Hand-over after the visit to the survey equipment supplier

They equip contractors and water authorities who map lakes and reservoirs, and want 40 systems a year: a quadcopter that carries a multibeam echosounder in the water below it and records the soundings.

**The sonar is fixed**
- The head is 162 x 82 x 50 mm and 0.79 kg, runs on 10 to 30 V at 15 W, and talks Ethernet.
- A pressure sensor screws into its tail (M10 x 1.5).

**In the air**
- Payload 2.7 kg, everything for the survey included.
- Take-off mass 10 kg at most.
- Half an hour of flight on a charge.
- Survey speed 1 m/s. A cross-current of the same speed puts about 10 N sideways on the head.
- With the sonar's face level and 0.1 m under, the landing gear stays at least 0.7 m above the water.
- Soundings need position to a few centimetres, and the aircraft's true heading. The head must not twist away from that heading.

**On the ground**
- It works from a boat deck or pad 1.5 m square, propellers turning.
- Nobody should have to hold the sonar at take-off or landing.
- Hard landings reach 3 g.
- For the van, the rotors must come in close to the body, by hand, with no tools and no loose parts.
- Batteries are changed on the bank, also without tools.

**Environment**
- Fresh water, rain and spray, summer heat.
- Customers repair their own aircraft, so damaged parts must come off with ordinary hand tools.

**Our side**
We are a small-batch aircraft builder. Assembly is by hand at the bench. At this volume we can take on one pair of small dedicated tools, and none for large shells.

The designer's answer:

**What the water and the deck ask for**

I plan on 8.8 kg: 3.7 kg of aircraft, two 1.35 kg packs and 2.4 kg of survey gear. The full 2.7 kg payload makes it 9.1 kg. To hold position against gusts and a dragging sonar I want about twice the weight in thrust, so each rotor must give 45 N (4 x 45 / 89 = 2.0).

Three other loads size the structure. A 3 g landing puts 8.8 x 9.81 x 3 / 2 = 130 N on each skid. The cross-current puts 10 N on the head, at the end of whatever holds it. The wedge of each arm lock has to stay shut under full thrust.

**Rotors that fill the deck**

Hover takes 21.6 N a rotor. A 533 mm propeller needs 136 W for that in ideal flow; a 381 mm one needs 190 W. There is little room for larger ones: the motors on one side stand 595 mm apart, so the tips already pass with about 60 mm between them. The swept width is 1.26 m.

At 70 % of ideal, a rotor takes 194 W. At about 3,100 rpm that is 0.6 N m, against 0.8 rated. Full thrust needs about 1.25 N m, against 1.5 peak. A 110 KV outrunner reaches 4,880 rpm unloaded on 44.4 V and 4,500 is needed, so it drives directly, without a gear. Below 41 V, and sooner with the voltage lost in the windings, 4,500 rpm is out of reach and full thrust drops. Each rotor runs in two 688 bearings. Thrust passes from the bell's nose through the bearings and their spacer into the aluminium base.

The blades get our one pair of tools: 160 of each hand a year, in PA6-GF30, weighed and paired.

**Half an hour, and what it weighs**

With motor losses and electronics I budget 1,050 W in hover. Two twelve-cell packs hold 2 x 44.4 x 5.9 = 524 Wh. Keeping a fifth in reserve would take at least 800 Wh, since the extra cells must be lifted too, and the aircraft would grow past the limit of 10 kg. I stay with two packs.

They feed the power board through ideal diodes, so neither charges the other. Peak current is 4 x 18 = 72 A, or 36 A a pack, if equally charged, behind a 40 A fuse. On one pack it can hover at 24 A, but not climb hard.

Unlike rails above and below let a pack in one way only. One latch at the tail turns 90° and frees both.

**Holding the sonar by its heading**

A cable or winch would be light, but the head could twist under it. A rigid boom with crosswise pivots keeps the head's heading tied to the aircraft's, apart from its own flex. A one-piece boom of this reach would stick out far beyond the deck, so it has two tubes and an elbow. Folded forward under the nose, it makes the parked system 1.35 m long, including the rear propellers.

Gravity opens it at lift-off. Hardened 5 mm pins in curved slots end the travel: 130° at the root, 172° at the elbow.

Stretched out, the boom puts 10 N at 1.57 m, or 16 N m, on the root. The 16 x 14 mm carbon tube sees about 91 MPa at the mouth of its socket, and more at the bolt holes just inside. Two bushes in the 12 mm hanger alone would stand 7 mm apart and bear about 41 MPa. A 28 mm sleeve sets them 20 mm apart: 800 N on 8 x 10 mm, 10 MPa on average and more at the edges.

The sonar's face lies 40° off the lower tube, so it is level when that tube trails 40° below the horizon. The head sits in a flooded fairing, and only the head, its pressure sensor and its plug are sealed.

**Arms that fold past each other**

Plug-in arms would mean loose parts and wet connectors, so the arms hinge. Their pins lean 25° from upright, which lets front and rear arms pass each other. Rear arms fold first. The front motors come in from 728 mm apart to about 340.

The lean has a price, to which the motors' 3° cant adds: thrust tries to fold the arm, with 45 x 0.318 x sin 28° = 6.7 N m, and the propeller's drag adds 1.25 x cos 28° = 1.1 N m. A cone ring of 4° a side, about 20 mm from the pin, holds tongue and knuckle together with 390 N. Without friction that pushes the ring back with some 55 N, against a wave spring's 60 N, or 34 N if 0.6 mm slacker. The greased cone then needs a friction of 0.03 and has about 0.1. A ribbed collar on a 12 mm lead works the ring by hand and clicks shut.

The arm tubes are 25 x 23 mm carbon, at 28 MPa where the longer ones leave the knuckle, and more at the guide screw's hole just inside. A 20 mm tube of the same wall would be half as stiff. Root, knuckle and ring are 7075 aluminium, because a wedge that stays loaded would creep in nylon.

**A nylon body closed by a plate**

The chassis is a 34 mm deep tray that carries arms and legs. A 2 mm aluminium belly plate closes it to a box, and comes off for the wiring. The legs splay 24° to skids 380 mm apart, with room for the fairing between them. At 130 N a leg tube sees about 37 MPa at its socket.

**Forty a year: how each family is made**

- Housings, covers and the boom's forks and link are sintered PA12, which needs no tool. It asks for 0.3 mm of play, slots where two large pieces meet, and holes that let powder out. Pivot holes are drilled or reamed in jigs.
- Flat plates are laser-cut 5052.
- Arm fittings, propeller hubs and the boom's hanger are milled; bells, bases and sleeves are turned. Motor shafts and hinge pins are stainless steel, turned and ground.
- Heat sinks are sawn from finned sections, and circuit boards are reflow-soldered.
- Carbon tubes are cut to length and drilled.
- Bought in: motor stators and magnets, bearings, sonar, radar altimeter, satellite receiver, cameras, connectors and fasteners.

**Wires through moving joints**

Each arm carries power, signal and an antenna lead inside its tube, with a coil that pays out 45 mm when the arm folds. The sonar's cable runs inside both boom tubes and round the elbow's hub. The logging computer sits on the right leg, and its plugs are coded by function. The satellite antennas stand on the rear pods, about 650 mm apart; on the body they would be less than 300 mm apart, and heading would suffer.

Rain is kept out by foam gaskets, grommets and curbs. The cooling duct is allowed to get wet and drains.

**Building and repairing it**

Chassis, arm roots and the body shell with its electronics come first, then the power board and the covers. Arms are built complete with motors and pinned on, and the belly plate follows. Then come legs, nose frame, computer and boom. The sonar cable is pulled bare end first before the boom is bolted, so its dry plug is wired on afterwards. To change an arm, one takes off the boom's mount, the nose frame, the belly plate and the top cover, unplugs the leads and undoes the hinge nut. Changing the sonar cable is slower.

**Check against the brief**

- Sonar's size and supply: met, drawn at 162 x 82 x 50 mm and fed 24 V; 15 / 24 = 0.63 A on a 1.5 A fuse.
- Payload 2.7 kg: to be tested. By calculation the thrust is twice the weight on well-charged packs.
- Take-off mass 10 kg: 9.1 kg at full payload on planned masses, under a tenth to spare, so to be confirmed by weighing.
- Half an hour: missed. 524 / 1,050 gives 29.9 minutes to empty packs, and about 24 with a fifth in reserve. At full payload hover takes about 1,050 x (9.1 / 8.8)^1.5 = 1,104 W, which leaves 23. Will the buyer accept 23-minute flights?
- Deck 1.5 m square: met with the boom folded, 1.35 x 1.26 m; landing on it is to be tested.
- Gear 0.7 m above water: met by geometry, 0.78 m with the face level and the root at the end of its travel. Whether the boom trails at that angle at 1 m/s is to be worked out and tested; if not, the 40° must change.
- Position to a few centimetres: missed. Nothing measures the boom's angles, and 2° of swing at 1.57 m moves the head 55 mm. Each boom pivot needs a sealed angle sensor, read by the logging computer.
- True heading: missed in a full cross-current. At 100 GPa, 10 N bends the boom sideways by 10 x 1,575³ / (3 x 100,000 x 1,331) = 98 mm and turns the head by up to 5°. Both tubes must grow to the arms' 25 x 23 mm, and their fittings with them. That leaves 98 x 1,331 / 5,438 = 24 mm and about 1.3°, plus some twist, and 1.3° alone shifts a sounding 10 m to the side by 0.23 m. Strain gauges at the boom's root must therefore tell the logging computer how far it bends; how well that corrects the heading is to be tested.
- Cross-current of 10 N: strength to be tested on the whole boom. Holding the aircraft's heading across it: missed. With the head 1.2 m aft that takes 12 N m, and in hover the rotors' drag and cant give at most 86 x (0.028 + 0.023) = 4.4 N m. Before release the pods need at least 15° of cant, and the arm locks a new check for it, or the buyer must agree to survey with the nose turned into the flow.
- Hands off the sonar: missed at landing, to be tested at take-off. Gravity opens the boom at take-off, but nothing drives it shut at landing. It needs a drive that folds both pivots before touchdown and otherwise lets them swing freely, or someone will reach under turning propellers. Its torque is to be worked out, and whether it fits, with the boom's other changes, in the 2.7 - 2.4 = 0.3 kg of payload still free.
- 3 g landing: to be tested. The nylon leg socket is the weak piece, at an estimated 28 MPa against 48.
- Folding and battery change without tools: met, with 420° by hand on each collar, which stays on, and 90° on the latch.
- Repair with hand tools: met for bolted assemblies; bonded tubes and sensors are changed with the pieces that hold them. Missed for a motor alone: its supply leads are soldered and need a plug in the pod.
- Rain, spray and heat: to be tested. If full thrust were held, I estimate 144 °C in the speed controller's bridge, against 150.
- 40 a year with one pair of small tools: met if the heat sinks' sections are stock or milled; a die would be a third tool.

One more weak spot: the blade's neck sees an estimated 38 MPa at full thrust, about what moist glass-filled nylon bears for long life. Hover is about half that. The blades need an endurance run and a replacement interval. A broken one could hit people on the deck, so the neck must be thickened before the moulds are cut; by how much is to be worked out.

The five changes to boom and blades are not yet in the model that follows, nor are the pods' greater cant and motor plugs. All five hold up its release: two keep people safe, and without the other three the soundings miss your accuracy. The plugs hold it up too, as customers repair their own aircraft, and so does the cant, unless the buyer agrees to turn the nose into the flow.

design.py (build123d, millimetres) builds the pieces and their assembly, and ends with product, the parts list, where each made piece names the folder of its shop programs. Its other words: bodies: what moves as one, the first standing still; joins: how the copies of a body hold; joints: a tree, each at 0 in the pose drawn; stops: copies that meet at the end of a range; followers: pushed along until they touch; springs: their two ends; cables: drawn only; order: each copy with the way it comes from, and how far; show: about six seconds of the product at work; yearly: how many are made in a year; spec: the ratings, loads, sizes and flows of such a product; drives: what moves each axis; tools: tool points with their payload; balances: it walks, flies, swims or balances. Part 1 of 5:

FILE: design.py
"""Survey quadcopter with a multibeam echosounder on a folding boom. x is the aircraft's left, y aft, z up."""
import math

from build123d import *


# Fasteners
PILOT = {2.2: 1.7, 2.9: 2.3}  # thread-forming screws in nylon
CLEAR = {2.2: 2.6, 2.5: 2.9, 2.9: 3.3, 3: 3.4, 4: 4.5, 5: 5.5}
PLAY, GLUE = 0.3, 0.2  # between sintered pieces, and in their bonded seats
NUT_POCKET = 5.7  # across the flats, for M3
SIDES = (1, -1)

# Airframe; z = 0 is the top of the chassis
DECK = 287
WALL = 2
CHASSIS_PLAN = [(37, -139), (66, -98), (66, 110), (52, 123)]
CHASSIS_SIDE, CHASSIS_DEPTH, CHASSIS_WALL, ROOF = 66, 34, 3, 3
ARM_SOCKET_W, ARM_FLARE, FLARE_X = 37, [(0, 36), (12, 40), (22, 47), (32, 62)], (-24, -16)  # back from where it starts, and width; its start on front and rear arms
HATCH_W, HATCH_Y, FLOOR, WEB_Y = 88, (-96, 104), 3, (-72, -42, -14, 14, 42, 72)
ESCAPES, ESCAPE_D = [(s * 12, -123) for s in SIDES], 12  # let the powder out of the box ahead of the front web; the belly plate covers them
BELLY_T = 2
BELLY_SCREWS = [(s * x, y) for x, y in ((24, -128), (50, -72), (50, -14), (50, 14), (50, 72), (24, 115)) for s in SIDES]
HARD_POINTS = [(s * 50, y) for y in (-42, 42) for s in SIDES]  # M4
SHELL_SCREWS, DRIVER_WAY_D = [(48, -84), (-48, -84), (0, -20), (0, 50), (0, 112)], 7.5
SHELL_PILOTS, SHELL_PILOT_D = [(7, y) for _, y in SHELL_SCREWS[2::2]], 4
SHELL_CLEAR, SHELL_SLOT = 3.6, 1.2  # ISO 273 coarse; the rear pilot and screw stand in slots, which take 0.6 either way of shrinkage
BELLY_DRAINS = [(0, -100), (0, 78)]
NOSE_Y, NOSE_SEAM, BAY_Y, TAIL_Y = -139, -93, -43, 121
NOSE_PLAN = [(37, NOSE_Y), (60, -106), (61, NOSE_SEAM)]
TOWER_PLAN = [(61, NOSE_SEAM), (58, -63), (50, BAY_Y)]
TUB_SIDE, TUB_END, TUB_Z, RIM_Z, CROWN_Z = 65, 118, 96, 116, 126
TUB_PLAN = [(61, NOSE_SEAM), (TUB_SIDE, -75), (TUB_SIDE, 100), (50, TUB_END)]
COVER_PLAN = NOSE_PLAN[:2] + TUB_PLAN[1:]
CROWN_PLAN = [(26, -111), (34, -100), (35, -75), (39, 100), (33, 109)]
COVER_SCREWS = [(s * x, y) for x, y in ((54, -103), (58, -35), (58, 28), (57, 86)) for s in SIDES]
COVER_SEAT = 118
NOSE_SCREWS = [(s * x, z, front) for x, z, front in ((62, 95, -104), (41, 36, -137)) for s in SIDES]
SPINE, SPINE_END = 11, TAIL_Y - 1.5
CABLE_WAY, CHIMNEY = (76, 22, (0, -74)), (11.4, 30, (-3.3, 92))  # width, length and centre of the two dry ways up from the chassis
CURB, CURB_H = 1.2, 3
WEEP_Y, WEEP_W, WEEP_H = (-33, 15, 65), 5, 1.5
GASKET_W, GASKET_FREE, GASKET_T = 2, 1.5, 1  # foam, pressed by a third
FIN_COUNT, FIN_PITCH, FIN_Y = 11, 5.6, (-105, 80)
PLAQUE_W, PLAQUE_Y = 36.4, (45, 72)
INTAKE_X, INTAKE_Y, INTAKE_Z, MESH_T = (3, 31), (-131, -114), (117.5, 123.5), 0.3
TROUGH_W, TROUGH_END, TROUGH_Z, TROUGH_DRAIN = 70, -104, (109, 113), -29
PORT_PLAN, PORT_AT, PORT_Z = [(36, -36), (53, -28), (53, 10), (36, 18)], (44, -9), 119
PORT_PAD, PORT_SCREW = 5, 19
SKY_RANGER = (44, 53, 117.5)
BEACON_Y = 13
BUTTON = (48, 95, 122.5)
CLIP_Y, CLIP_KNOB = -43, (-38, -49)
SPARE_KNOB, COVER_DIMPLES, DIMPLE_FLOOR = (-CLIP_KNOB[0], CLIP_KNOB[1]), [(s * 39, -115) for s in SIDES], 120.5
CLIP_X, CLIP_W, CLIP_JAW, CLIP_FOOT, CLIP_SCREW_Z, CLIP_GRIP = -72.5, 22, 6.5, 101, 116, 4.8
CLIP_HOLES = [(CLIP_X, CLIP_Y + s * 5.5) for s in SIDES]
SENSOR_Z, SENSOR_PANEL_Y, SIDE_CAMERA_Y, TEARDROP_Z = 108.5, (26, 66), (-65, 56), 100
PILOT_CAMERA_Z = 94
NOSE_LEADS = [(-42, 96), (0, 94), (12, 86), (26, 93), (42, 96)]  # x and z in the bulkhead
LEAD_HOLE = (8, 4.6)  # passes a plug
SHELF_Z, VISION_Y, FAN_Z, FAN_PITCH = 30, -66, 55, 32
VISION_SCREWS = [(s * 27, VISION_Y + t * 16) for s in SIDES for t in SIDES]
FAN_SCREWS = [(s * FAN_PITCH / 2, FAN_Z + FAN_PITCH / 2) for s in SIDES]
SINK_W, SINK_L, SINK_BASE, SINK_H, SINK_FIN, SINK_FINS, SINK_PITCH = 62, 40, 3, 24, 1.5, 9, 5.25
VISION_T, VISION_SOCKETS = 6, [-84 + 4 * k for k in range(8)]  # y of the sockets in each side
HOOD_W, HOOD_WALL, DUCT_Z = 47.2, 1.4, (SHELF_Z + VISION_T + SINK_BASE, 75.5)
MODULES, MODULE = [(s * 27, 78) for s in SIDES], (36, 44, 7)  # satellite receiver and radio
SPREADER_T, SPREADER_LAP = 2, 2  # the radio's plate, which reaches over the duct
RADIO_Z = TUB_Z + WALL + SPREADER_T
RADIO_SINK_W, RADIO_SINK_L, RADIO_SINK_Y, RADIO_STEM, RADIO_FINS, RADIO_FIN, RADIO_PITCH = 13, 21, 62.5, 3, 9, 1.2, 4.2

# Boards: width, length, corner radius, hole diameter and hole centres
BOARD_T = 1.6
POWER_BOARD = (84, 130, 3, 3.2, [(s * 37.5, t * 60) for s in SIDES for t in SIDES])
FLIGHT_BOARD = (76, 84, 3, 4.3, [(s * 34, t * 38) for s in SIDES for t in SIDES])
SPEED_BOARD = (56, 27, 3.5, 2.7, [(s * 24.5, 0) for s in SIDES])
BATTERY_BOARD = (48, 76, 2, 2.7, [(20, 18), (-20, 18), (20, -7)])
LOGGER_BOARD = (68, 88, 3, 2.7, [(s * 30, t * 40) for s in SIDES for t in SIDES])
POWER_AT, FLIGHT_AT, GEL_H = (0, 5, -8), (0, 6, 102), 3

# Where leads meet the boards, in each board's frame
BATTERY_INLET_X, ARM_OUTLET_X, PAYLOAD_OUTLET_X = 9, 25, -6
POWER_SOCKETS = {"front right": (36, -27), "front left": (-36, -27), "rear left": (-36, 33), "rear right": (36, 33),
                 "left battery": (-36, -19), "right battery": (36, -19), "left compass": (-36, 40), "right compass": (36, 40), "trunk": (-7, 36), "belly ranger": (16, 36)}
FLIGHT_SOCKETS = {"nose ranger": (22, -42), "fan": (11, -42), "vision computer": (-14, -42), "port": (-38, -19),
                  "trunk": (5.3, 42), "tail ranger": (-11.2, 42), "satellite receiver": (23, 42), "radio": (-23, 42),
                  **{f"{side} {name}": (s * 38, y) for s, side in zip(SIDES, ("left", "right")) for name, y in (("ranger", -7), ("button", 16), ("upward ranger", 26))}}
SPEED_POWER, SPEED_SOCKET, SPEED_LAMP, SPEED_PHASES = [(17.5, s * 9.5) for s in SIDES], (17.5, 0), (23.5, 8), [(-19, 10.5), (-19.5, 5.5), (-19, -10.5)]
BATTERY_SOCKET, BOOT_SWITCH = (0, -9.5), (13, 11)
SOCKET_POWER, SOCKET_DATA = [(0, -8.5), (0, 8.5)], [(s * 1.27, t * 1.27) for s in SIDES for t in SIDES]  # pins of the blade socket from its middle; plus is the lower
LOGGER_SOCKETS = [(-22, 26), (0, 26), (22, 26), (14, 1), (14, -22), (-24, -16)]

# Batteries; the origin is the bottom of the front face
PACK_W, PACK_L, PACK_H, PACK_EDGE, PACK_CAP = 56, 160, 93, 7, 14
PACK_X, PACK_Y, PACK_Z = 40, -39, 1
PACK_RIBS, PACK_RIB_PITCH, PACK_RIB_Y, PACK_WAVES, PACK_WAVE_H, PACK_SEAM = 12, 6.3, (6, 74), 3, 1.6, 85
CELL_T, CELL_L, CELL_H, CELLS, PACK_TAIL = 3.8, 136, 80, 12, 3
END_FOAM, BUFFER_W, CELL_HEADROOM = 2, 2, 1  # foam at both ends of the stack and air above it take the cells' and the case's tolerances
CELL_X, CELL_FRONT = [CELL_T * (k - (CELLS - 1) / 2) for k in range(CELLS)], PACK_L - PACK_TAIL - END_FOAM - CELL_L
FOAM_T = 3
CELL_ROOM, CELL_ROOM_Z = (CELLS * CELL_T + 2 * FOAM_T, GLUE + CELL_H + CELL_HEADROOM), (PACK_H + CELL_HEADROOM - GLUE) / 2
TAB_W, TAB_T, TAB_L, TAB_Z, TAB_SLOT = 12, 0.2, 10.5, 30, (0.8, 12.6)
TAB_KINK = [(0, 1), (1.8, 3.2), (0, 5.4)]  # spares 1.3 of length, of which the swelling stack draws 0.5 at the outer tabs
CELL_TABS = [(x, s * TAB_Z) for x in CELL_X for s in SIDES]
PACK_BOARD_Y, PACK_VENT, VENT_D = 10, (-12, PACK_H / 2 + 12), 10
CONTACT_Z, CONTACT_W, CONTACT_L, CONTACT_SCREW = PACK_H / 2 + BATTERY_SOCKET[1], 10, 26, 19
BLADES_W, BLADES_L, PLUG_W, PLUG_H, PLUG_FLANGE, PLUG_RECESS, PLUG_FLOAT, FLOAT_D = 4, 21, 14, 49, 1.5, 0.8, 0.8, 7
PLUG_SLEEVE_D, PLUG_SLEEVE_L, PLUG_COLLAR_D, PLUG_COLLAR_T = 3.8, 1.6, 10, 0.6  # steel collars over the flange take the pull of a pack
RAIL_W, TOP_RAIL_W, RAIL_H, RAIL_END, RAIL_POINT, RAIL_FLARE = 4, 16, 2, 115, 12, 2  # unlike rails let a pack in one way only
LATCH_Z, LATCH_TURN, LATCH_DOG, LATCH_DOG_R = 48, 90, 45, (4.5, 9)
LATCH_T, LATCH_FLOOR, LATCH_WAVE, LATCH_RELIEF = 9, 5, 0.7, 0.4
CLICK_R, CLICK_D, CLICK_BALL, CLICK_STROKE, CLICK_DEPTH, CLICK_DIMPLE = 19.5, 6, 5, 1.6, 0.8, 3.7  # the latch's ball plungers

# Arms: motor x and y, heading, length from the fold to the motor, way of folding, heading of the propeller
ARM_Z = -17
FRONT, REAR = (364, -297, -31, 312), (307, 295, 37, 275)
ARMS = {"front right": (-FRONT[0], FRONT[1], 180 - FRONT[2], FRONT[3], -1, -49), "front left": (*FRONT, 1, -124),
        "rear left": (*REAR, -1, -52), "rear right": (-REAR[0], REAR[1], 180 - REAR[2], REAR[3], 1, -134)}
MOTOR_CANT = 3
ARM_TUBE, TUBE_WALL = 25, 1

# Arm fold; x runs out from the joint face, y toward the fold, z along the pin
HINGE_LEAN = 25  # lets the arms pass each other
FOLD_FRONT, FOLD_REAR = 110, 125
SLEEVE_D, SLEEVE_L, SPIGOT_D, SPIGOT_END, ROOT_BORE = 34, 15, 24, -45, 14
ROOT_SCREWS = [(-27, 0), (-38, 25), (-38, -25)]  # along the arm, and degrees from upright
EYE_R, PIN_Y, PIN_D, FORK_GAP, FORK_FLOOR, HEEL_R, CHEEKS, CHEEK_BLEND = 5.5, 22, 5, 14, 16.2, 8, 22, 8.5
PIN_AT = (-EYE_R, PIN_Y)
TONGUE_L, TONGUE_BORE, TONGUE_EDGE, TONGUE_FLARE = 22, 29, -0.5, 15  # its flanks open by so many degrees and lead the neck in
KNUCKLE_FACE, KNUCKLE_L, KNUCKLE_FLAT, KNUCKLE_BORE, LUG_T, LUG_END = 0.1, 42, 15.5, 22, 11, 6.5
KNUCKLE_D, KNUCKLE_NECK, KNUCKLE_STEP, SOCKET_D, SOCKET_FLOOR, EYE_BORE, LINER_BORE = 31.6, 28.96, 22.3, 25.2, 4, 7, 18
FRICTION_T, THRUST_T, HINGE_NUT_H = (FORK_GAP - LUG_T) / 2, 1, 5  # both washers slide into the fork unloaded
DISC_T, DISC_CONE, DISCS = 0.5, 0.1, 3  # a lock nut under the fork sets these to 800 N, so that an arm drags with 1.4 N m
COLLAR_X, COLLAR_L, COLLAR_D, COLLAR_BORE, COLLAR_RIBS = 8.5, 38, 41, 32, 16
TAPER = 4  # degrees a side
LOCK_OD, LOCK_L, LOCK_ROOM, LOCK_FLOAT = 37.4, 7, 38, 0.8  # the cone ring floats in the collar's mouth
LOCK_SPRING_ID, LOCK_SPRING_T, LOCK_WAVE = 33.4, 0.4, 1.6  # presses it home with 60 N, and takes up 0.6 either way of tolerance, heat and wear
KEEPER_Z, KEEPER_T, KEEPER_OD, KEEPER_ID = 1, 0.6, 39.4, 36  # draws it off again
LOCK_Z = KEEPER_Z + KEEPER_T + LOCK_FLOAT
COLLAR_LEAD, COLLAR_TURN = 12, 420  # 7 degrees of lead lock themselves
GUIDE_X, GUIDE_D, GUIDE_L, GUIDE_HOLE = 38, 5.5, 5, 3.05  # the head of an M3 screw runs in the collar's groove, and its tip clocks the tube
DETENT_X, DIMPLE_D = 25, 2.2
PIN_HEAD_D, PIN_HEAD_H, PIN_HEAD_GAP, PIN_SOCKET, PIN_SOCKET_L, PIN_FIT = 9, 1.5, 0.3, 3, 2, 0.04
PIN_THREAD, PIN_RELIEF_D, PIN_RELIEF_W = 4, 3, 1.3
PIN_SHOULDER, PIN_WASHER_Z = (LUG_T - CHEEKS) / 2 + THRUST_T, -CHEEKS - DISCS * DISC_T - DISC_CONE  # down from the top of the fork
PIN_SHANK_END, PIN_TIP = PIN_WASHER_Z - 0.4, PIN_WASHER_Z - THRUST_T - HINGE_NUT_H - 1.4

# Motor pod; the origin is where the motor's axis crosses the tube's
DRUM_D, DRUM_TOP, DRUM_RIM, DRUM_SEAT, SKIRT_Z, SKIRT_BORE = 69, -31.5, -29, -35, -47, 66.6
POD_W, POD_CLAMP_D, POD_MOUTH, POD_BACK, TUBE_END = 34, 31, -37, -31, 2
CAP_X, CAP_SPLIT, CAP_W, CAP_TOP, CAP_RECESS = (-34, -2), 1, 15, 17.5, (26, 10, 2)
CAP_SCREWS, CAP_BOSS_D, CAP_BOSS_TOP, CAP_SEAT = [(x, s * 15.5) for x in (-25, -8) for s in SIDES], 8.4, 9.5, 6
CAP_PEG_X, CAP_PEG_D = -16, 4  # stands in a hole of the tube, so that the pod cannot walk off
LIMITER_D, LIMITER_FLANGE = 4.5, 7  # steel sleeves take the base screws' preload off the nylon
KEY_W, KEY_L, LOOM_R, BUNG_X = 4, 4, 3.5, (3.5, 11.5)
LOOM = {0: 2.6, 90: 1.2, 180: 2.6, 270: 2.2}  # diameter of the lead at each angle round the arm: plus, coax, minus, CAN
POD_SHELF, POD_SHELF_T, POD_COVER_SCREWS = 15, 2.5, [(17, 8), (17, -8)]
POD_ROOM, POD_ROOM_TOP, POD_GASKET_W = (58, 28, 4), -15, 1.4  # length, width and corner of the speed controller's dry room
POD_COVER_T, POD_LAP = 1.6, 3  # the cover lies on a lip all round, bedded in sealant
POD_SEAM = [(27.5, DRUM_TOP), (23, -12), (7, -1), (7, POD_SHELF)]
POD_END, LAMP_Z, LAMP_W, LAMP_L, LAMP_PITCH = 33, -4.5, 14, 32, 9.5
TOWER_ROWS = [(DRUM_TOP, 1, POD_END, POD_W), (POD_SHELF + POD_LAP, 1, POD_END, POD_W)]  # z, from x, to x, width
MAST_ROWS = [(25, 2, 32, 30), (34, 6, 31, 25), (87, 9, 29, 21)]
GNSS_X, GNSS_Z, GNSS_TOP, GNSS_D, GNSS_TOP_D = 24, 23, 65, 49, 42

# Motor
BASE_D, BASE_T, BASE_STEP_D, BASE_TUBE_D, BASE_LIP_D = 66.3, 4.5, 26, 21.95, 14
BASE_WINDOW, BASE_WINDOW_Y, BASE_VENT_D, BASE_VENTS = (15, 11.5, 3), 23.5, 5, [(s * 20, t * 20.5) for s in SIDES for t in SIDES]  # all outside the dry room
PHASE_SEAL_D = 3.5
BASE_SCREWS = [(25 * math.cos(math.radians(a)), 25 * math.sin(math.radians(a))) for a in (60, 120, 240, 300)]
STATOR_D, STATOR_H, STATOR_Z, SLOTS, POLES = 60, 9, -42.5, 24, 28
TUBE_Z = STATOR_Z - STATOR_H
BEARING_ID, BEARING_OD, BEARING_W, BEARING_TOP, BEARING_SEAT = 8, 16, 5, -36, 15.99  # 688 in an N7 seat
BEARING_LOW, RING_GROOVE_D, RING_GROOVE_W, RING_T = TUBE_Z + 1.5, 16.6, 0.6, 0.5  # the rotor hangs on this ring
SPACER_OD, SPACER_ID, SPACER_L = 15.95, 14, BEARING_TOP - BEARING_LOW - 2 * BEARING_W
BELL_D, BELL_Z, BELL_WEB, BELL_RIM, BELL_SPIGOT_D, BELL_RECESS, BELL_NOSE_D = 65.6, -57, 2, 5, 63.5, (15, 30), 10.5
BELL_SPOKES, BELL_SPOKE_W, BELL_WINDOW = 6, 6, (17, 28)
SHAFT_SLIDE, SHAFT_SEAT = 7.97, 8.03  # slides into both bearings and is bonded there under preload, so that no press force crosses the balls; pressed in the bell
SHAFT_HEAD_D, SHAFT_HEAD_H, SHAFT_TOP, SHAFT_GROOVE_D, SHAFT_GROOVE_W = 9.95, 2, -32.5, 6, 0.75
WASHER_T, PRELOAD_H = 0.5, 1.1
SPEED_BOARD_Z = DRUM_SEAT + 5
SPEED_SCREWS = SPEED_BOARD[4]
BRIDGE_SINK_X, BRIDGE_SINK_L, BRIDGE_SINK_T, SINK_TONGUE_X, SINK_TONGUE_Y, GAP_PAD_T = (-15.5, -7), 27, 4, -28.5, (-7, 3.5), 1

# Propeller
PIVOT_R, HUB_T, HUB_W, HUB_EAR, HUB_EAR_D, HUB_BOSS_D, HUB_PILOT, HUB_PILOT_H, POST_D, STRAP_T, STRAP_W = 21.5, 3, 15, 11, 10, 12, 10, 2.5, 6, 2, 13
BLADE_T, BLADE_EYE, BLADE_HOLE = 6, 19, 6.2
POST_H = BLADE_T + 2 * WASHER_T
BLADE_Z = BELL_Z - HUB_T - POST_H / 2
# Span, leading and trailing y, their z, thickness, and thickness at the edges. The neck is full and the aerofoil stands above the eye,
# so that its own pull eases the thrust's moment: 38 MPa at 45 N and 4500 rpm
BLADE_ROWS = [(3.5, 8.4, -8.4, 0, 0, 5.7, 3.8), (13, 9, -10, 0.2, -0.2, 5.8, 3.8), (24, 12, -19, 2.2, -5.5, 5.8, 1.8), (40, 16, -29, 4.5, -15.5, 4.8, 0.9),
              (58, 18, -31, 6, -17.5, 4.2, 0.9), (90, 17.5, -27, 7, -10.5, 3.6, 0.9), (130, 15, -21, 6.5, -3.5, 3, 0.9), (175, 11.5, -15, 6, 0.5, 2.4, 0.9),
              (215, 8, -11, 5.5, 2.5, 1.8, 0.9), (233, 4.5, -9.5, 5, 3, 1.4, 0.9), (245, -3, -9, 4.5, 3.5, 1, 0.9)]
BLADE_FOLD = (-126, 119)  # toward the trailing and the leading edge

# Legs; the origin is the middle of the skid, z runs up the leg
SKID_X, SKID_L, SKID_TUBE, SKID_CAP_D, SKID_CAP_L = 190, 318, 20, 27, 24
LEG_SPLAY, LEG_TUBE, LEG_FOOT, LEG_TOP, LEG_COLLAR, LEG_BOLT_Z = 24, 22, 12, 272, (224, 258), 243
LEG_BOLT_SEAT = 15
LEG_SCREWS, LEG_FLANGE = [(s * 22, z) for s in SIDES for z in (-7, -27)], 6.5
LEG_WAY_D, LEG_WAY_Z, LEG_WAY_TOP = 8, -17, 281  # passes the compass's plug
COMPASS_Z, COMPASS_L = 20, 30  # a compass in the foot of each leg, 240 and more from the packs' currents

# Nose frame and altimeter
FRAME_TOP, FRAME_BAR, FRAME_FOOT = (21, -142, -16), (46, -171, -49), (30, -100)
FRAME_SCREW_X, FOOT_SCREWS = 14, [(s * 21, -106) for s in SIDES]
DAMPERS = [(s * x, y, z) for x, y, z in ((66, -194, -81), (33, -77, -100)) for s in SIDES]
DAMPER_GAP, DAMPER_RING = 11, 2.5
GIMBAL_Y, GIMBAL_D, GIMBAL_Z = -138, 40, (-77, -55)
GIMBAL_SCREWS = [(s * 11, GIMBAL_Y) for s in SIDES]
TRAY_SCREWS, TRAY_AT, TRAY_TILT, TRAY_W, TRAY_L = [(s * 23, -194) for s in SIDES], (0, -202, -67), 14, 72, 84
RADAR_SCREWS = [(s * 24, y) for s in SIDES for y in (-12, -72)]
TRAY_SLOT, TRAY_SLOT_Y = (31, 8), -77.5

# Logging computer, in the right leg's frame
LOGGER_X, LOGGER_W, LOGGER_Z, LOGGER_LID = (16, 48), 84, (105, 217), 2
LOGGER_MID, LID_GASKET_W = sum(LOGGER_Z) / 2, 1.4
LOGGER_CLAMPS, LOGGER_CLAMP_Y, LOGGER_BOARD_X = (120, 202), 16, 23
PLUG_L, ANGLED_PLUG = 42, (32, 0, 12)  # where the cable leaves a straight and an angled plug
LID_SCREWS = [(s * 37, t * 51) for s in SIDES for t in SIDES]

# Boom
MOUNT_T, MOUNT_GAP = 4, 5
MOUNT_Z = -CHASSIS_DEPTH - BELLY_T - MOUNT_GAP - MOUNT_T
ROOT_AT, BOOM_RISE, BOOM_SWING = (0, -2, 158), 1.2, 130
BOOM_TUBE, UPPER_L, ELBOW_DROP, LOWER_L, LOWER_LIFT, ELBOW_SET, ELBOW_SWING = 16, 765, 73, 668, 7, -5.7, 172
HANGER_T, HANGER_W, HANGER_EYE, HANGER_SCREW = 12, 56, 18, 19
HANGER_H = DECK + MOUNT_Z - ROOT_AT[2]
HANGER_WINDOW = [(-7, 26), (7, 26), (12, 64), (-12, 64)]
PIVOT_D, PIVOT_GRIP, BUSH_OD, BUSH_FLANGE = 6, 30, 8, 1  # ISO 7379 shoulder screws in flanged bushes
ROOT_PIVOT_D, ROOT_GRIP, ROOT_BUSH_OD, ROOT_BUSH_FLANGE, HUB_SLEEVE_D, HUB_SLEEVE_L = 8, 50, 10, 15, 14, 28
STOP_D, STOP_R, ROOT_STOP_R, STOP_SLOT, ROOT_STOP, ELBOW_STOP = 5, 10.5, 12, 5.4, 205, 70
BOLT_GRIP = 20
ROOT_BOLTS, FORK_BOLTS, LINK_BOLTS, NECK_BOLT = (-47, -36), (84, 101), (43, 59), 31
ROOT_SOCKET, FORK_SOCKET, LINK_SOCKET, NECK_SOCKET = (-54, -30), (72, 114), (30, 70), 42
ROOT_W, FORK_W, LINK_W, ELBOW_R = 34, 41, 20, 15.5

# Sonar fairing; z = 0 is the top of the lid, y runs to the tail
NECK_AT, NECK_ANGLE, SEAM_Z, KEEL_Z, HULL_WALL = (0, -67, 5), 40, -12, -62, 2.5
DECK_ROWS = [(SEAM_Z, 50, -42, 240), (-7, 49.5, -40, 238), (-2.5, 47, -34, 231), (0, 43, -27, 219)]  # z, half width, bow, tail
HULL_ROWS = [(KEEL_Z, 33, -11, 178), (-60, 38.5, -17, 187), (-54, 44, -26, 200), (-43, 48, -35, 216), (-28, 49.5, -41, 231), DECK_ROWS[0]]
NECK_ROWS = [(*NECK_AT[1:], NECK_ANGLE, 12.5, 12.4), (-57, -3.4, 35, 13.5, 13), (-48, -11, 26, 18.5, 15.5), (-40, -18, 14, 29.5, 20), (-31, -24, 3, 41, 23), (-18, -27, 0, 43, 23)]  # y, z, lean, half width, half height
SONAR_LID_Y, SONAR_LID_W, SONAR_LID_T, SONAR_LID_R = (-23, 144), 82, 2, 16
RIM_SCREWS = [(s * 37, -4 + 32.5 * k) for s in SIDES for k in range(5)] + [(0, -19), (0, 140)]
LID_VENTS = [(s * 26, -16) for s in SIDES] + [(s * 37, 12) for s in SIDES]
HEAD_Y, HEAD_W, HEAD_Z = (-4, 158), 82, -58
PANELS, PANEL_W = ((1, 50), (52, 153)), 56
SIDE_SCREWS, SIDE_SCREW_Z, SIDE_SEAT = (13, 118), -23, 48
HEAD_SCREWS = [(s * 35, y) for s in SIDES for y in (45, 110)]
DRAIN_Y, TAIL_VENT_Y, DECK_SEAM_Y = 178, 205, 147
GAUGE_Z, NECK_SCREW, HEAD_PLUG = -30, 50, (56, 76)  # the plug's ends along the neck


def polar(r, degrees, centre=(0, 0)):
    return centre[0] + r * math.cos(math.radians(degrees)), centre[1] + r * math.sin(math.radians(degrees))


def facing(point, way, across=None):
    """A place at point whose z axis looks along way."""
    return Location(Plane(point, x_dir=across, z_dir=way))


def spot(frame, *point):
    return (frame * Pos(*point)).position


def way(frame, *direction):
    return spot(frame, *direction) - frame.position


# Frames of the links
AIR = Pos(0, 0, DECK)
ARM = [Pos(x, y, ARM_Z) * Rot(0, 0, heading) * Pos(-reach, 0, 0) for x, y, heading, reach, _, _ in ARMS.values()]
HINGE = [AIR * f * Rot(90 - arm[4] * (90 - HINGE_LEAN), 0, 0) for f, arm in zip(ARM, ARMS.values())]
POD = [AIR * f * Pos(arm[3], 0, 0) * Rot(-MOTOR_CANT * arm[4], 0, 0) for f, arm in zip(ARM, ARMS.values())]
ROTOR = [f * Rot(0, 0, arm[5] - arm[2]) for f, arm in zip(POD, ARMS.values())]
BLADE = [f * Rot(0, 0, turn) * Pos(PIVOT_R, 0, BLADE_Z) for f in ROTOR for turn in (0, 180)]
HALF_TURN = [Rot(0, 0, 0), Rot(0, 0, 180)]
LEG_IN_AIR = Pos(SKID_X, 0, SKID_CAP_D / 2 - DECK) * Rot(0, -LEG_SPLAY, 0)
LEG = [AIR * turn * LEG_IN_AIR for turn in HALF_TURN]
PACK = [AIR * Pos(s * PACK_X, PACK_Y, PACK_Z) for s in SIDES]
LATCH = facing((0, TAIL_Y, LATCH_Z), (0, 1, 0), (1, 0, 0))
TRAY = Pos(TRAY_AT) * Rot(-TRAY_TILT, 0, 0)
UPPER = Pos(ROOT_AT) * Rot(-BOOM_RISE, 0, 0)
ELBOW = UPPER * Pos(0, -UPPER_L, -ELBOW_DROP)
LOWER = ELBOW * Rot(ELBOW_SET, 0, 0)
NECK = Pos(NECK_AT) * Rot(-NECK_ANGLE, 0, 0)
FISH = LOWER * Pos(0, LOWER_L, LOWER_LIFT) * NECK.inverse()

# Windows of the obstacle sensors: each place is on the outer face and looks out
NOSE_CAMERAS = [facing((s * 51, -131, 98), (0, -1, 0)) for s in SIDES]
SHELL_CAMERAS = [facing((s * TUB_SIDE, y, SENSOR_Z), (s, 0, 0)) for y in SIDE_CAMERA_Y for s in SIDES] + [facing((s * 36, TUB_END, SENSOR_Z), (0, 1, 0)) for s in SIDES]
COVER_CAMERAS = [Pos(s * 26, 94, CROWN_Z + 1) for s in SIDES]
BELLY_CAMERAS = [facing((s * 25, 96, -CHASSIS_DEPTH - 7), (0, 0, -1)) for s in SIDES]
NOSE_RANGER = facing((26, NOSE_Y - 1, 93), (0, -1, 0), (0, 0, 1))
SHELL_RANGERS = [facing((s * TUB_SIDE, -3, SENSOR_Z), (s, 0, 0), (0, 1, 0)) for s in SIDES] + [facing((0, TUB_END, SENSOR_Z), (0, 1, 0), (1, 0, 0))]
BELLY_RANGER = facing((0, 96, -CHASSIS_DEPTH - 5), (0, 0, -1), (1, 0, 0))
LENS_D, LENS_L, EYE_D, EYE_L, EYE_PITCH = 10, 7, 9, 5, 12.5
LOGGER_PORTS = [Pos(27, y, LOGGER_Z[1]) for y in (-22, 0, 22)] + [facing((27, -20, LOGGER_Z[0]), (0, 0, -1))]
LOGGER_PORTS[3:3] = [facing((32, LOGGER_W / 2, z), (0, 1, 0), out) for z, out in ((162, (0, 0, 1)), (137, (-1, 0, 0)))]

UP = (Align.CENTER, Align.CENTER, Align.MIN)
DOWN = (Align.CENTER, Align.CENTER, Align.MAX)
CUT = Mode.SUBTRACT


# Features that the pieces share; each works on the piece being built
def boss(a, b, d, end_d=None, mode=Mode.ADD):
    axis = Vector(b) - Vector(a)
    plane = Plane(a, z_dir=axis)
    add(Solid.make_cone(d / 2, end_d / 2, axis.length, plane) if end_d else Solid.make_cylinder(d / 2, axis.length, plane), mode=mode)


def bore(a, b, d, end_d=None):
    boss(a, b, d, end_d, CUT)


def post(z0, z1, d, end_d=None):
    boss((0, 0, z0), (0, 0, z1), d, end_d)


def hole(z0, z1, d, end_d=None):
    bore((0, 0, z0), (0, 0, z1), d, end_d)


def block(x, y, z, mode=Mode.ADD):
    x, y, z = sorted(x), sorted(y), sorted(z)
    add(Solid.make_box(x[1] - x[0], y[1] - y[0], z[1] - z[0], Plane((x[0], y[0], z[0]))), mode=mode)


def pocket(x, y, z):
    block(x, y, z, CUT)


def prism(face, start, end, plane=Plane.XY, mode=Mode.ADD):
    add(Solid.extrude(plane.offset(start) * face, plane.z_dir * (end - start)), mode=mode)


def hexagon(across, z0, z1, mode=Mode.ADD):
    prism(outline([polar(across / math.sqrt(3), 60 * k) for k in range(6)]), z0, z1, mode=mode)


def strut(a, b, w, h):
    """A bar from a to b, w wide and h high, with rounded edges."""
    axis = Vector(b) - Vector(a)
    prism(rounded(w, h, min(w, h) / 3), 0, axis.length, Plane(a, x_dir=axis.cross(Vector(0, 0, 1)), z_dir=axis))


def span(width, middle=0):
    return middle - width / 2, middle + width / 2


def outline(points, r=0):
    face = Face(Wire.make_polygon(points))
    return face.fillet_2d(r, face.vertices()) if r else face


def rounded(w, h, r, centre=(0, 0)):
    return outline([(centre[0] + s * w / 2, centre[1] + t * h / 2) for s, t in ((-1, -1), (1, -1), (1, 1), (-1, 1))], r)


def plan(half, r=0, inset=0):
    """The outline that a half plan and its mirror image make, drawn in by inset."""
    points = [Vector(p) for p in half + [(-x, y) for x, y in half[::-1]]]
    normals = [Vector(0, 0, 1).cross(b - a).normalized() for a, b in zip(points, points[1:] + points[:1])]
    return outline([p + (m + n) * (inset / (1 + m.dot(n))) for p, m, n in zip(points, normals[-1:] + normals, normals)], r)


def tangent(point, r, side, centre=(0, 0)):
    """Where a line from point touches the circle; side 1 is counter-clockwise from the point."""
    dx, dy = point[0] - centre[0], point[1] - centre[1]
    return polar(r, math.degrees(math.atan2(dy, dx) + side * math.acos(r / math.hypot(dx, dy))), centre)


def eyed(points, r, centre=(0, 0)):
    """An outline that runs counter-clockwise through points and closes round an eye."""
    leave, meet = tangent(points[0], r, -1, centre), tangent(points[-1], r, 1, centre)
    with BuildSketch() as sketch:
        with BuildLine():
            side = Polyline(leave, *points, meet)
            TangentArc(meet, leave, tangent=side % 1)
        make_face()
    return sketch.face()


def curved_slot(r, width, start, sweep):
    with BuildSketch() as sketch:
        with BuildLine(mode=Mode.PRIVATE) as path:
            CenterArc((0, 0), r, start, sweep)
        SlotArc(path.edge(), width)
    return sketch.face()


def stop_slot(start, sweep, r=STOP_R, pin=STOP_D, width=STOP_SLOT):
    """The slot whose ends meet a pin at start and at start + sweep."""
    slack = math.degrees((width - pin) / 2 / r)
    return curved_slot(r, width, start + slack, sweep - 2 * slack)


def sector(radii, start, sweep):
    with BuildSketch() as sketch:
        Circle(radii[1])
        Circle(radii[0], mode=CUT)
        Polygon((0, 0), *[polar(2 * radii[1], start + sweep * k / 2) for k in range(3)], align=None, mode=Mode.INTERSECT)
    return sketch.face()


def spoke_windows(radii, spokes, spoke_w, corner):
    with BuildSketch() as sketch:
        Circle(radii[1])
        Circle(radii[0], mode=CUT)
        with PolarLocations(radii[1], spokes):
            Rectangle(2 * radii[1], spoke_w, mode=CUT)
        fillet(sketch.vertices(), corner)
    return sketch.faces()


def lens_seat():
    post(-LENS_L, 0, LENS_D + 3)
    post(0, 0.8, LENS_D + 3, LENS_D + 2)
    hole(-LENS_L - 1, 3, LENS_D + PLAY)


def ranger_seat():
    prism(rounded(EYE_PITCH + 13, 13, 6.4), -EYE_L, 0)
    for s in SIDES:
        bore((s * EYE_PITCH / 2, 0, -EYE_L - 1), (s * EYE_PITCH / 2, 0, 1), EYE_D + PLAY)


def dry_way(size, grow=0):
    w, l, centre = size
    return rounded(w + 2 * grow, l + 2 * grow, 3 + grow, centre)


def rail(width, tip, z0, z1):
    """A battery rail, pointed toward the tail."""
    prism(plan([(width / 2, PACK_Y + 4), (width / 2, RAIL_END - RAIL_POINT), (tip / 2, RAIL_END)]), z0, z1)


def cross_bolt_hole():
    """For an M3 bolt along z through a boom tube, with the seats of its head and nut."""
    hole(-20, 20, CLEAR[3])
    hole(BOLT_GRIP / 2, 22, 6.4)
    hexagon(NUT_POCKET, -22, -BOLT_GRIP / 2, CUT)


# Airframe
def make_chassis():
    with BuildPart() as chassis:
        extrude(plan(CHASSIS_PLAN, 5), amount=-CHASSIS_DEPTH)
        for k, arm in enumerate(ARM):  # each arm's socket flares into the wall
            loft([arm * (Plane.YZ.offset(FLARE_X[k // 2] - back) * rounded(w, CHASSIS_DEPTH - 1, 8)) for back, w in ARM_FLARE])
        prism(plan(CHASSIS_PLAN, 3, CHASSIS_WALL), FLOOR - CHASSIS_DEPTH, -ROOF, mode=CUT)
        # The floor, the webs and the belly plate close it to a box that carries arms and legs
        prism(rounded(HATCH_W, HATCH_Y[1] - HATCH_Y[0], 8, (0, sum(HATCH_Y) / 2)), -CHASSIS_DEPTH, -ROOF, mode=CUT)
        with Locations(*[(0, y) for y in WEB_Y]):
            for s in SIDES:
                block((s * (HATCH_W / 2 + 1), s * (CHASSIS_SIDE - 1)), span(CHASSIS_WALL), (-CHASSIS_DEPTH, -1))
        block(span(100), span(CHASSIS_WALL, -114), (-CHASSIS_DEPTH, -1))
        with Locations(*ESCAPES):
            hole(-CHASSIS_DEPTH, FLOOR - CHASSIS_DEPTH, ESCAPE_D)
        with Locations(*ARM):
            prism(rounded(ARM_SOCKET_W, CHASSIS_DEPTH, 8), SPIGOT_END - 13, -SLEEVE_L, Plane.YZ)
        with Locations(*HALF_TURN):
            block((CHASSIS_SIDE - 9, CHASSIS_SIDE - 1), span(60), (-CHASSIS_DEPTH, -1))  # pads behind the leg sockets
            for y, z in LEG_SCREWS:
                bore((CHASSIS_SIDE - 7, y, z), (CHASSIS_SIDE, y, z), 4)
            bore((CHASSIS_SIDE - 9, 0, LEG_WAY_Z), (CHASSIS_SIDE, 0, LEG_WAY_Z), LEG_WAY_D)
        with Locations(*BELLY_SCREWS, *FOOT_SCREWS):
            post(-CHASSIS_DEPTH, -1, 8)
            hole(-CHASSIS_DEPTH, 12 - CHASSIS_DEPTH, PILOT[2.9])
        with Locations(*HARD_POINTS):
            post(-CHASSIS_DEPTH, -1, 11)
            hole(-CHASSIS_DEPTH, 9 - CHASSIS_DEPTH, 5)
        with Locations(*[(x, y + POWER_AT[1]) for x, y in POWER_BOARD[4]]):
            post(POWER_AT[2], -1, 7)
            hole(POWER_AT[2], -1, PILOT[2.9])
        with Locations(*[facing((s * FRAME_SCREW_X, NOSE_Y, FRAME_TOP[2]), (0, -1, 0)) for s in SIDES]):
            post(-10, -1, 8)
            hole(-9, 0, PILOT[2.9])
        with Locations(*ARM):
            bore((SPIGOT_END - 0.5, 0, 0), (-SLEEVE_L, 0, 0), SPIGOT_D + 0.2)
            bore((-SLEEVE_L - 0.8, 0, 0), (-SLEEVE_L, 0, 0), SPIGOT_D + 0.2, SPIGOT_D + 1.8)
            bore((SPIGOT_END - 13, 0, 0), (SPIGOT_END, 0, 0), ROOT_BORE + 6)
        with Locations(*[f * Pos(x, 0, 0) * Rot(turn, 0, 0) for f in ARM for x, turn in ROOT_SCREWS]):
            hole(10, 22, CLEAR[3])
            hole(15, 24, 6.2)
        with Locations(*SHELL_SCREWS):
            hole(-ROOF, 0, SHELL_CLEAR)
            hole(-CHASSIS_DEPTH, -ROOF, DRIVER_WAY_D)
        for x, y in SHELL_SCREWS[:2]:  # the driver's two front ways are notches in the hatch's edge
            pocket((0, x), span(DRIVER_WAY_D, y), (-CHASSIS_DEPTH, FLOOR - CHASSIS_DEPTH))
        with Locations(SHELL_PILOTS[0]):
            hole(-ROOF, 0, SHELL_PILOT_D)
        with BuildSketch():
            for centre, d in ((SHELL_PILOTS[1], SHELL_PILOT_D), (SHELL_SCREWS[-1], SHELL_CLEAR)):
                with Locations(centre):
                    SlotCenterToCenter(SHELL_SLOT, d, rotation=90)
        extrude(amount=-ROOF, mode=CUT)
        # Curbs keep water on the roof out of the cable ways
        for size, grow in ((CABLE_WAY, 0), (CHIMNEY, -CURB - PLAY)):
            prism(dry_way(size, grow + CURB), 0, CURB_H)
            prism(dry_way(size, grow), -ROOF, CURB_H, mode=CUT)
        with Locations(*[(s * PACK_X, 0) for s in SIDES]):
            rail(RAIL_W, 0.8, 0, PACK_Z + RAIL_H)
    return chassis.part


def make_belly_plate():
    with BuildPart() as plate:
        with BuildSketch():
            add(plan(CHASSIS_PLAN, 4, 1))
            with Locations(*BELLY_SCREWS, *FOOT_SCREWS):
                Circle(CLEAR[2.9] / 2, mode=CUT)
            with Locations(*HARD_POINTS):
                Circle(CLEAR[4] / 2, mode=CUT)
            with Locations(*BELLY_DRAINS):
                Circle(1.25, mode=CUT)
            with Locations(*[(f.position.X, f.position.Y) for f in BELLY_CAMERAS]):
                Circle((LENS_D + PLAY) / 2, mode=CUT)
            with Locations(*[(s * EYE_PITCH / 2, BELLY_RANGER.position.Y) for s in SIDES]):
                Circle((EYE_D + PLAY) / 2, mode=CUT)
        extrude(amount=BELLY_T)
    return plate.part

def make_body_shell():
    floor = TUB_Z + WALL
    with BuildPart() as shell:
        loft([Pos(0, 0, TUB_Z) * plan([(x - 3, min(y, TUB_END - 3)) for x, y in TUB_PLAN]), Pos(0, 0, TUB_Z + 4) * plan(TUB_PLAN), Pos(0, 0, RIM_Z) * plan(TUB_PLAN)], ruled=True)
        prism(plan(TOWER_PLAN), 0, TUB_Z + 4)
        block((-SPINE, SPINE), (BAY_Y, SPINE_END), (0, TUB_Z))
        loft([Pos(0, 0, floor) * plan([(x - 2, min(y, TUB_END - 2)) for x, y in TUB_PLAN], 0, WALL), Pos(0, 0, floor + 3) * plan(TUB_PLAN, 0, WALL), Pos(0, 0, RIM_Z) * plan(TUB_PLAN, 0, WALL)], ruled=True, mode=CUT)
        prism(plan(TOWER_PLAN, 0, WALL), 0, floor, mode=CUT)
        # The spine is the air duct, open only to the hood and the tail; the cables cross it in a closed chimney
        pocket((WALL - SPINE, SPINE - WALL), (BAY_Y, SPINE_END - WALL), (0, TUB_Z - WALL))
        pocket((WALL - SPINE, SPINE - WALL), (BAY_Y - WALL, BAY_Y), DUCT_Z)
        prism(dry_way(CHIMNEY, CURB), 0, TUB_Z)
        prism(dry_way(CHIMNEY), 0, floor, mode=CUT)
        pocket(span(RADIO_SINK_W + 2 * PLAY), span(RADIO_SINK_L + 2 * PLAY, RADIO_SINK_Y), (TUB_Z - WALL, floor))  # the radio's fins hang in the duct here
        for y in WEEP_Y:
            pocket((-SPINE, SPINE), span(WEEP_W, y), (0, WEEP_H))
        # Bulkhead with the fan's opening, and the shelf of the vision computer
        bore((0, NOSE_SEAM, FAN_Z), (0, NOSE_SEAM + WALL, FAN_Z), 37.4)
        for centre in NOSE_LEADS:
            prism(rounded(*LEAD_HOLE, 1.5, centre), -NOSE_SEAM - 5, -NOSE_SEAM, Plane.XZ, CUT)
        for s, wall in zip(SIDES, (BAY_Y - WALL, NOSE_SEAM + WALL)):  # sills of the hood
            block(span(HOOD_W), (VISION_Y + s * (SINK_L / 2 + PLAY), wall), (SHELF_Z, DUCT_Z[0]))
        block(span(64), (NOSE_SEAM + 1, BAY_Y - 1), (SHELF_Z - WALL, SHELF_Z))
        with Locations(*VISION_SCREWS):
            post(SHELF_Z - 9, SHELF_Z, 7)
            hole(SHELF_Z - 9, SHELF_Z, PILOT[2.9])
        with Locations(*[facing((x, NOSE_SEAM, z), (0, -1, 0)) for x, z in FAN_SCREWS]):
            post(-6.5, 0, 7)
            hole(-6.5, 0, PILOT[2.9])
        with Locations(*SHELL_SCREWS):
            block(span(2 * SPINE - 1), span(8), (0, 10))
            hole(0, 10, PILOT[2.9])
        prism(dry_way(CABLE_WAY, CURB + PLAY), 0, CURB_H + PLAY, mode=CUT)
        with Locations(*SHELL_PILOTS):
            post(-2, 0, SHELL_PILOT_D - GLUE)
            post(-2.8, -2, SHELL_PILOT_D - 1.6, SHELL_PILOT_D - GLUE)
        with Locations(*[facing((x, NOSE_SEAM, z), (0, -1, 0)) for x, z, _ in NOSE_SCREWS]):
            post(-8, 0, 8)
            post(-13, -8, 3, 8)
            hole(-7, 0, PILOT[2.2])
        with Locations(*COVER_SCREWS[2:]):
            post(floor - 1, RIM_Z, 7)
            hole(RIM_Z - 9, RIM_Z, PILOT[2.2])
        for s in SIDES:
            prism(rounded(SENSOR_PANEL_Y[1] - SENSOR_PANEL_Y[0], 13.6, 3, (sum(SENSOR_PANEL_Y) / 2, SENSOR_Z)), s * (TUB_SIDE - 0.6), s * TUB_SIDE, Plane.YZ, CUT)
            for y in SIDE_CAMERA_Y:
                prism(eyed([(y - 3, TEARDROP_Z), (y + 3, TEARDROP_Z)], LENS_D / 2 + 2, (y, SENSOR_Z)), s * (TUB_SIDE - 1), s * (TUB_SIDE + 0.5), Plane.YZ)
        with Locations(*SHELL_CAMERAS):
            lens_seat()
        with Locations(*SHELL_RANGERS):
            ranger_seat()
        # Battery bays: upper rails and the seats of the plugs
        with Locations(*[(s * PACK_X, 0, 0) for s in SIDES]):
            rail(TOP_RAIL_W, TOP_RAIL_W - 3 * RAIL_FLARE, PACK_Z + PACK_H - RAIL_H, floor)
            block(span(PLUG_W), (BAY_Y - 6, BAY_Y - 1), span(PLUG_H + 4, PACK_Z + CONTACT_Z))
            pocket(span(PLUG_W + 2 * PLUG_FLOAT), (BAY_Y - PLUG_RECESS, BAY_Y), span(PLUG_H + 2 * PLUG_FLOAT, PACK_Z + CONTACT_Z))
            pocket(span(CONTACT_W + 2 * PLUG_FLOAT), (BAY_Y - 7, BAY_Y), span(CONTACT_L + 2 * PLUG_FLOAT, PACK_Z + CONTACT_Z))
            for z in span(2 * CONTACT_SCREW, PACK_Z + CONTACT_Z):
                boss((0, BAY_Y - 9, z), (0, BAY_Y - 6, z), 6)
                bore((0, BAY_Y - 7.5, z), (0, BAY_Y, z), PILOT[2.2])
        with Locations(*[(x, y + FLIGHT_AT[1]) for x, y in FLIGHT_BOARD[4]]):  # the screws bottom here, which sets the squeeze of the gel
            post(TUB_Z - 3, FLIGHT_AT[2] - GEL_H, 4)
            post(floor - 1, FLIGHT_AT[2] - GEL_H, 7)
            hole(TUB_Z - 2, FLIGHT_AT[2], PILOT[2.2])
        # Tail: post and stop slots of the latch, air outlets
        with Locations(LATCH):
            post(-6, 0, 2 * SPINE - 0.4)
            post(0, LATCH_FLOOR + LATCH_WAVE, 6.2)
            hole(-5, LATCH_FLOOR + LATCH_WAVE, PILOT[2.9])
            with Locations(*HALF_TURN):
                prism(sector((LATCH_DOG_R[0] - PLAY, LATCH_DOG_R[1] + PLAY), -LATCH_DOG / 2, LATCH_DOG + LATCH_TURN), -3, 0, mode=CUT)
        with Locations(*[(0, SPINE_END, z) for z in (12, 17, 22, 27, 67, 72, 77, 82, 87)]):
            pocket(span(14), (-WALL, 0), span(3.5))
    return shell.part


def make_nose_cover():
    with BuildPart() as nose:
        extrude(plan(NOSE_PLAN), amount=RIM_Z)
        fillet(nose.edges().filter_by(Axis.Z).filter_by_position(Axis.Y, NOSE_Y, NOSE_SEAM - 1), 5)
        for camera in NOSE_CAMERAS:
            x, y, z = camera.position
            loft([Plane((x, y + back, z), x_dir=(0, 0, 1), z_dir=(0, -1, 0)) * Face(Wire([Edge.make_ellipse(high, wide)])) for back, high, wide in ((0, 7.6, 7.5), (26, 16, 9))])
        for x, z, front in NOSE_SCREWS[2:]:
            boss((x, front, z), (x, front + 18, z), 10, 15)
        prism(plan(NOSE_PLAN[:2] + [(NOSE_PLAN[2][0], NOSE_SEAM + 5)], 3, WALL), 0, RIM_Z, mode=CUT)
        with Locations(*NOSE_CAMERAS):
            post(-LENS_L, 0, 15)
            hole(-LENS_L, 0, LENS_D + PLAY)
            hole(-38, -LENS_L, 13)
        with Locations(facing((0, NOSE_Y, PILOT_CAMERA_Z), (0, -1, 0))):
            post(-6, 0, 28)
            post(0, 1.5, 35, 33)
            hole(-6, 0, 22 + PLAY)
            hole(0, 1.5, 22 + PLAY, 29)
        with Locations(NOSE_RANGER):
            ranger_seat()
        for x, z, front in NOSE_SCREWS:
            boss((x, front, z), (x, NOSE_SEAM, z), 8)
            bore((x, NOSE_Y, z), (x, NOSE_SEAM - 3.5, z), 4.8)
            bore((x, front, z), (x, NOSE_SEAM, z), CLEAR[2.2])
        with Locations(*COVER_SCREWS[:2]):
            post(RIM_Z - 10, RIM_Z, 7)
            hole(RIM_Z - 9, RIM_Z, PILOT[2.2])
        for s in SIDES:
            block((s * 56, s * 59.5), (-105, -101), (RIM_Z - 10, RIM_Z))
        # A trough under the intakes catches the rain, which runs down the front wall and out at its foot
        block(span(TROUGH_W), (NOSE_Y + 1, TROUGH_END), (TROUGH_Z[0] - 1.5, TROUGH_Z[1]))
        pocket(span(TROUGH_W - 3), (NOSE_Y + WALL, TROUGH_END - 1.5), TROUGH_Z)
        pocket(span(WEEP_W, TROUGH_DRAIN), (NOSE_Y + WALL, NOSE_Y + 2 * WALL), (TROUGH_Z[0] - 1.5, TROUGH_Z[0]))
        for s in SIDES:
            pocket(span(WEEP_W, s * TROUGH_DRAIN), (NOSE_Y, NOSE_Y + WALL), (0, WEEP_H))
    return nose.part


def make_top_cover():
    with BuildPart() as cover:
        loft([Pos(0, 0, RIM_Z) * plan(COVER_PLAN, 5), Pos(0, 0, RIM_Z + 4) * plan(COVER_PLAN, 5, 2.5), Pos(0, 0, CROWN_Z) * plan(CROWN_PLAN, 5)], ruled=True)
        loft([Pos(0, 0, RIM_Z) * plan(COVER_PLAN, 3, 3), Pos(0, 0, RIM_Z + 2) * plan(COVER_PLAN, 3, 5), Pos(0, 0, CROWN_Z - 5) * plan(CROWN_PLAN, 3)], ruled=True, mode=CUT)
        prism(outline([(-58.5, RIM_Z), (58.5, RIM_Z), (56, RIM_Z + 3), (34, CROWN_Z - 4), (-34, CROWN_Z - 4), (-56, RIM_Z + 3)]), -NOSE_SEAM - WALL, -NOSE_SEAM, Plane.XZ)  # parts the wet nose from the dry tub
        prism(plan(TUB_PLAN, 0, -1).cut(plan(TUB_PLAN, 0, 4.2)), RIM_Z, RIM_Z + GASKET_T, mode=CUT)
        with GridLocations(FIN_PITCH, 0, FIN_COUNT, 1):
            prism(outline([(FIN_Y[0], CROWN_Z - 3.5), (0, CROWN_Z - 3), (FIN_Y[1], CROWN_Z - 1), (FIN_Y[1], CROWN_Z + 1), (FIN_Y[0], CROWN_Z + 1)]), *span(FIN_PITCH / 2), Plane.YZ, CUT)
        block(span(PLAQUE_W), PLAQUE_Y, (CROWN_Z - 3, CROWN_Z))
        with Locations((0, BEACON_Y)):
            post(CROWN_Z - 5, CROWN_Z + 1, 25, 23)
            hole(RIM_Z, CROWN_Z + 1, 12 + PLAY)
        with Locations(*COVER_CAMERAS):
            post(-LENS_L, 0, 20, 18)
            hole(-LENS_L, 0, LENS_D + PLAY)
        for s in SIDES:
            # A scoop, with its mouth in the aft wall
            (inner, outer), (lip, mouth), (sill, lintel) = INTAKE_X, INTAKE_Y, INTAKE_Z
            block((s * (inner - 1.5), s * (outer + 1.5)), (lip, mouth + 1.5), (RIM_Z, RIM_Z + 4))
            block((s * (inner - 1.5), s * (outer + 1.5)), (lip + 6, mouth + 1.5), (RIM_Z, CROWN_Z - 4.5))
            prism(outline([(lip, RIM_Z + 5.5), (mouth - 1, sill), (mouth, sill), (mouth, CROWN_Z), (lip, CROWN_Z)]), s * inner, s * outer, Plane.YZ, CUT)
            pocket((s * (inner + 1.5), s * (outer - 1.5)), (mouth, mouth + 7), INTAKE_Z)
            block((s * 34.5, s * 55), (-38, 20), (RIM_Z + 1, PORT_Z + 1.5))
            prism(outline([(s * x, y) for x, y in PORT_PLAN], 3), PORT_Z, CROWN_Z + 1, mode=CUT)
            prism(rounded(12, 2 * PORT_SCREW + 8, 3, (s * PORT_AT[0], PORT_AT[1])), PORT_Z - PORT_PAD, PORT_Z)
            with Locations((s * SKY_RANGER[0], SKY_RANGER[1])):
                block(span(18), span(48), (RIM_Z, SKY_RANGER[2] + 3))
                prism(rounded(14 + PLAY, 44 + PLAY, 2), SKY_RANGER[2], CROWN_Z + 1, mode=CUT)
                hole(RIM_Z, SKY_RANGER[2], 8)
            with Locations((s * BUTTON[0], BUTTON[1])):
                post(RIM_Z + 1, BUTTON[2], 11)
                hole(RIM_Z, BUTTON[2], 7 + PLAY)
                hole(BUTTON[2], CROWN_Z, 10)
        prism(rounded(6, 12, 2, PORT_AT), PORT_Z - 3.5, PORT_Z, mode=CUT)  # seat of the left cover
        with Locations((-PORT_AT[0], PORT_AT[1], PORT_Z)):  # seat of the payload's socket
            prism(rounded(9 + PLAY, 15 + PLAY, 2), -PORT_PAD, 0, mode=CUT)
            for s in SIDES:
                bore((0, s * PORT_SCREW, -PORT_PAD), (0, s * PORT_SCREW, 0), 3.5)
        with Locations(CLIP_KNOB):
            post(RIM_Z + 1, CROWN_Z, 10)
            hole(RIM_Z + 1, CROWN_Z, 4)
        with Locations(SPARE_KNOB, *COVER_DIMPLES):  # blind, so that they let no rain in
            post(RIM_Z + 2, DIMPLE_FLOOR, 6.5)
            hole(DIMPLE_FLOOR, CROWN_Z, 3.5)
        with Locations(*COVER_SCREWS):
            post(RIM_Z, RIM_Z + 4, 7.5)
            hole(RIM_Z, COVER_SEAT, CLEAR[2.2])
            hole(COVER_SEAT, CROWN_Z, 4.8)
    return cover.part
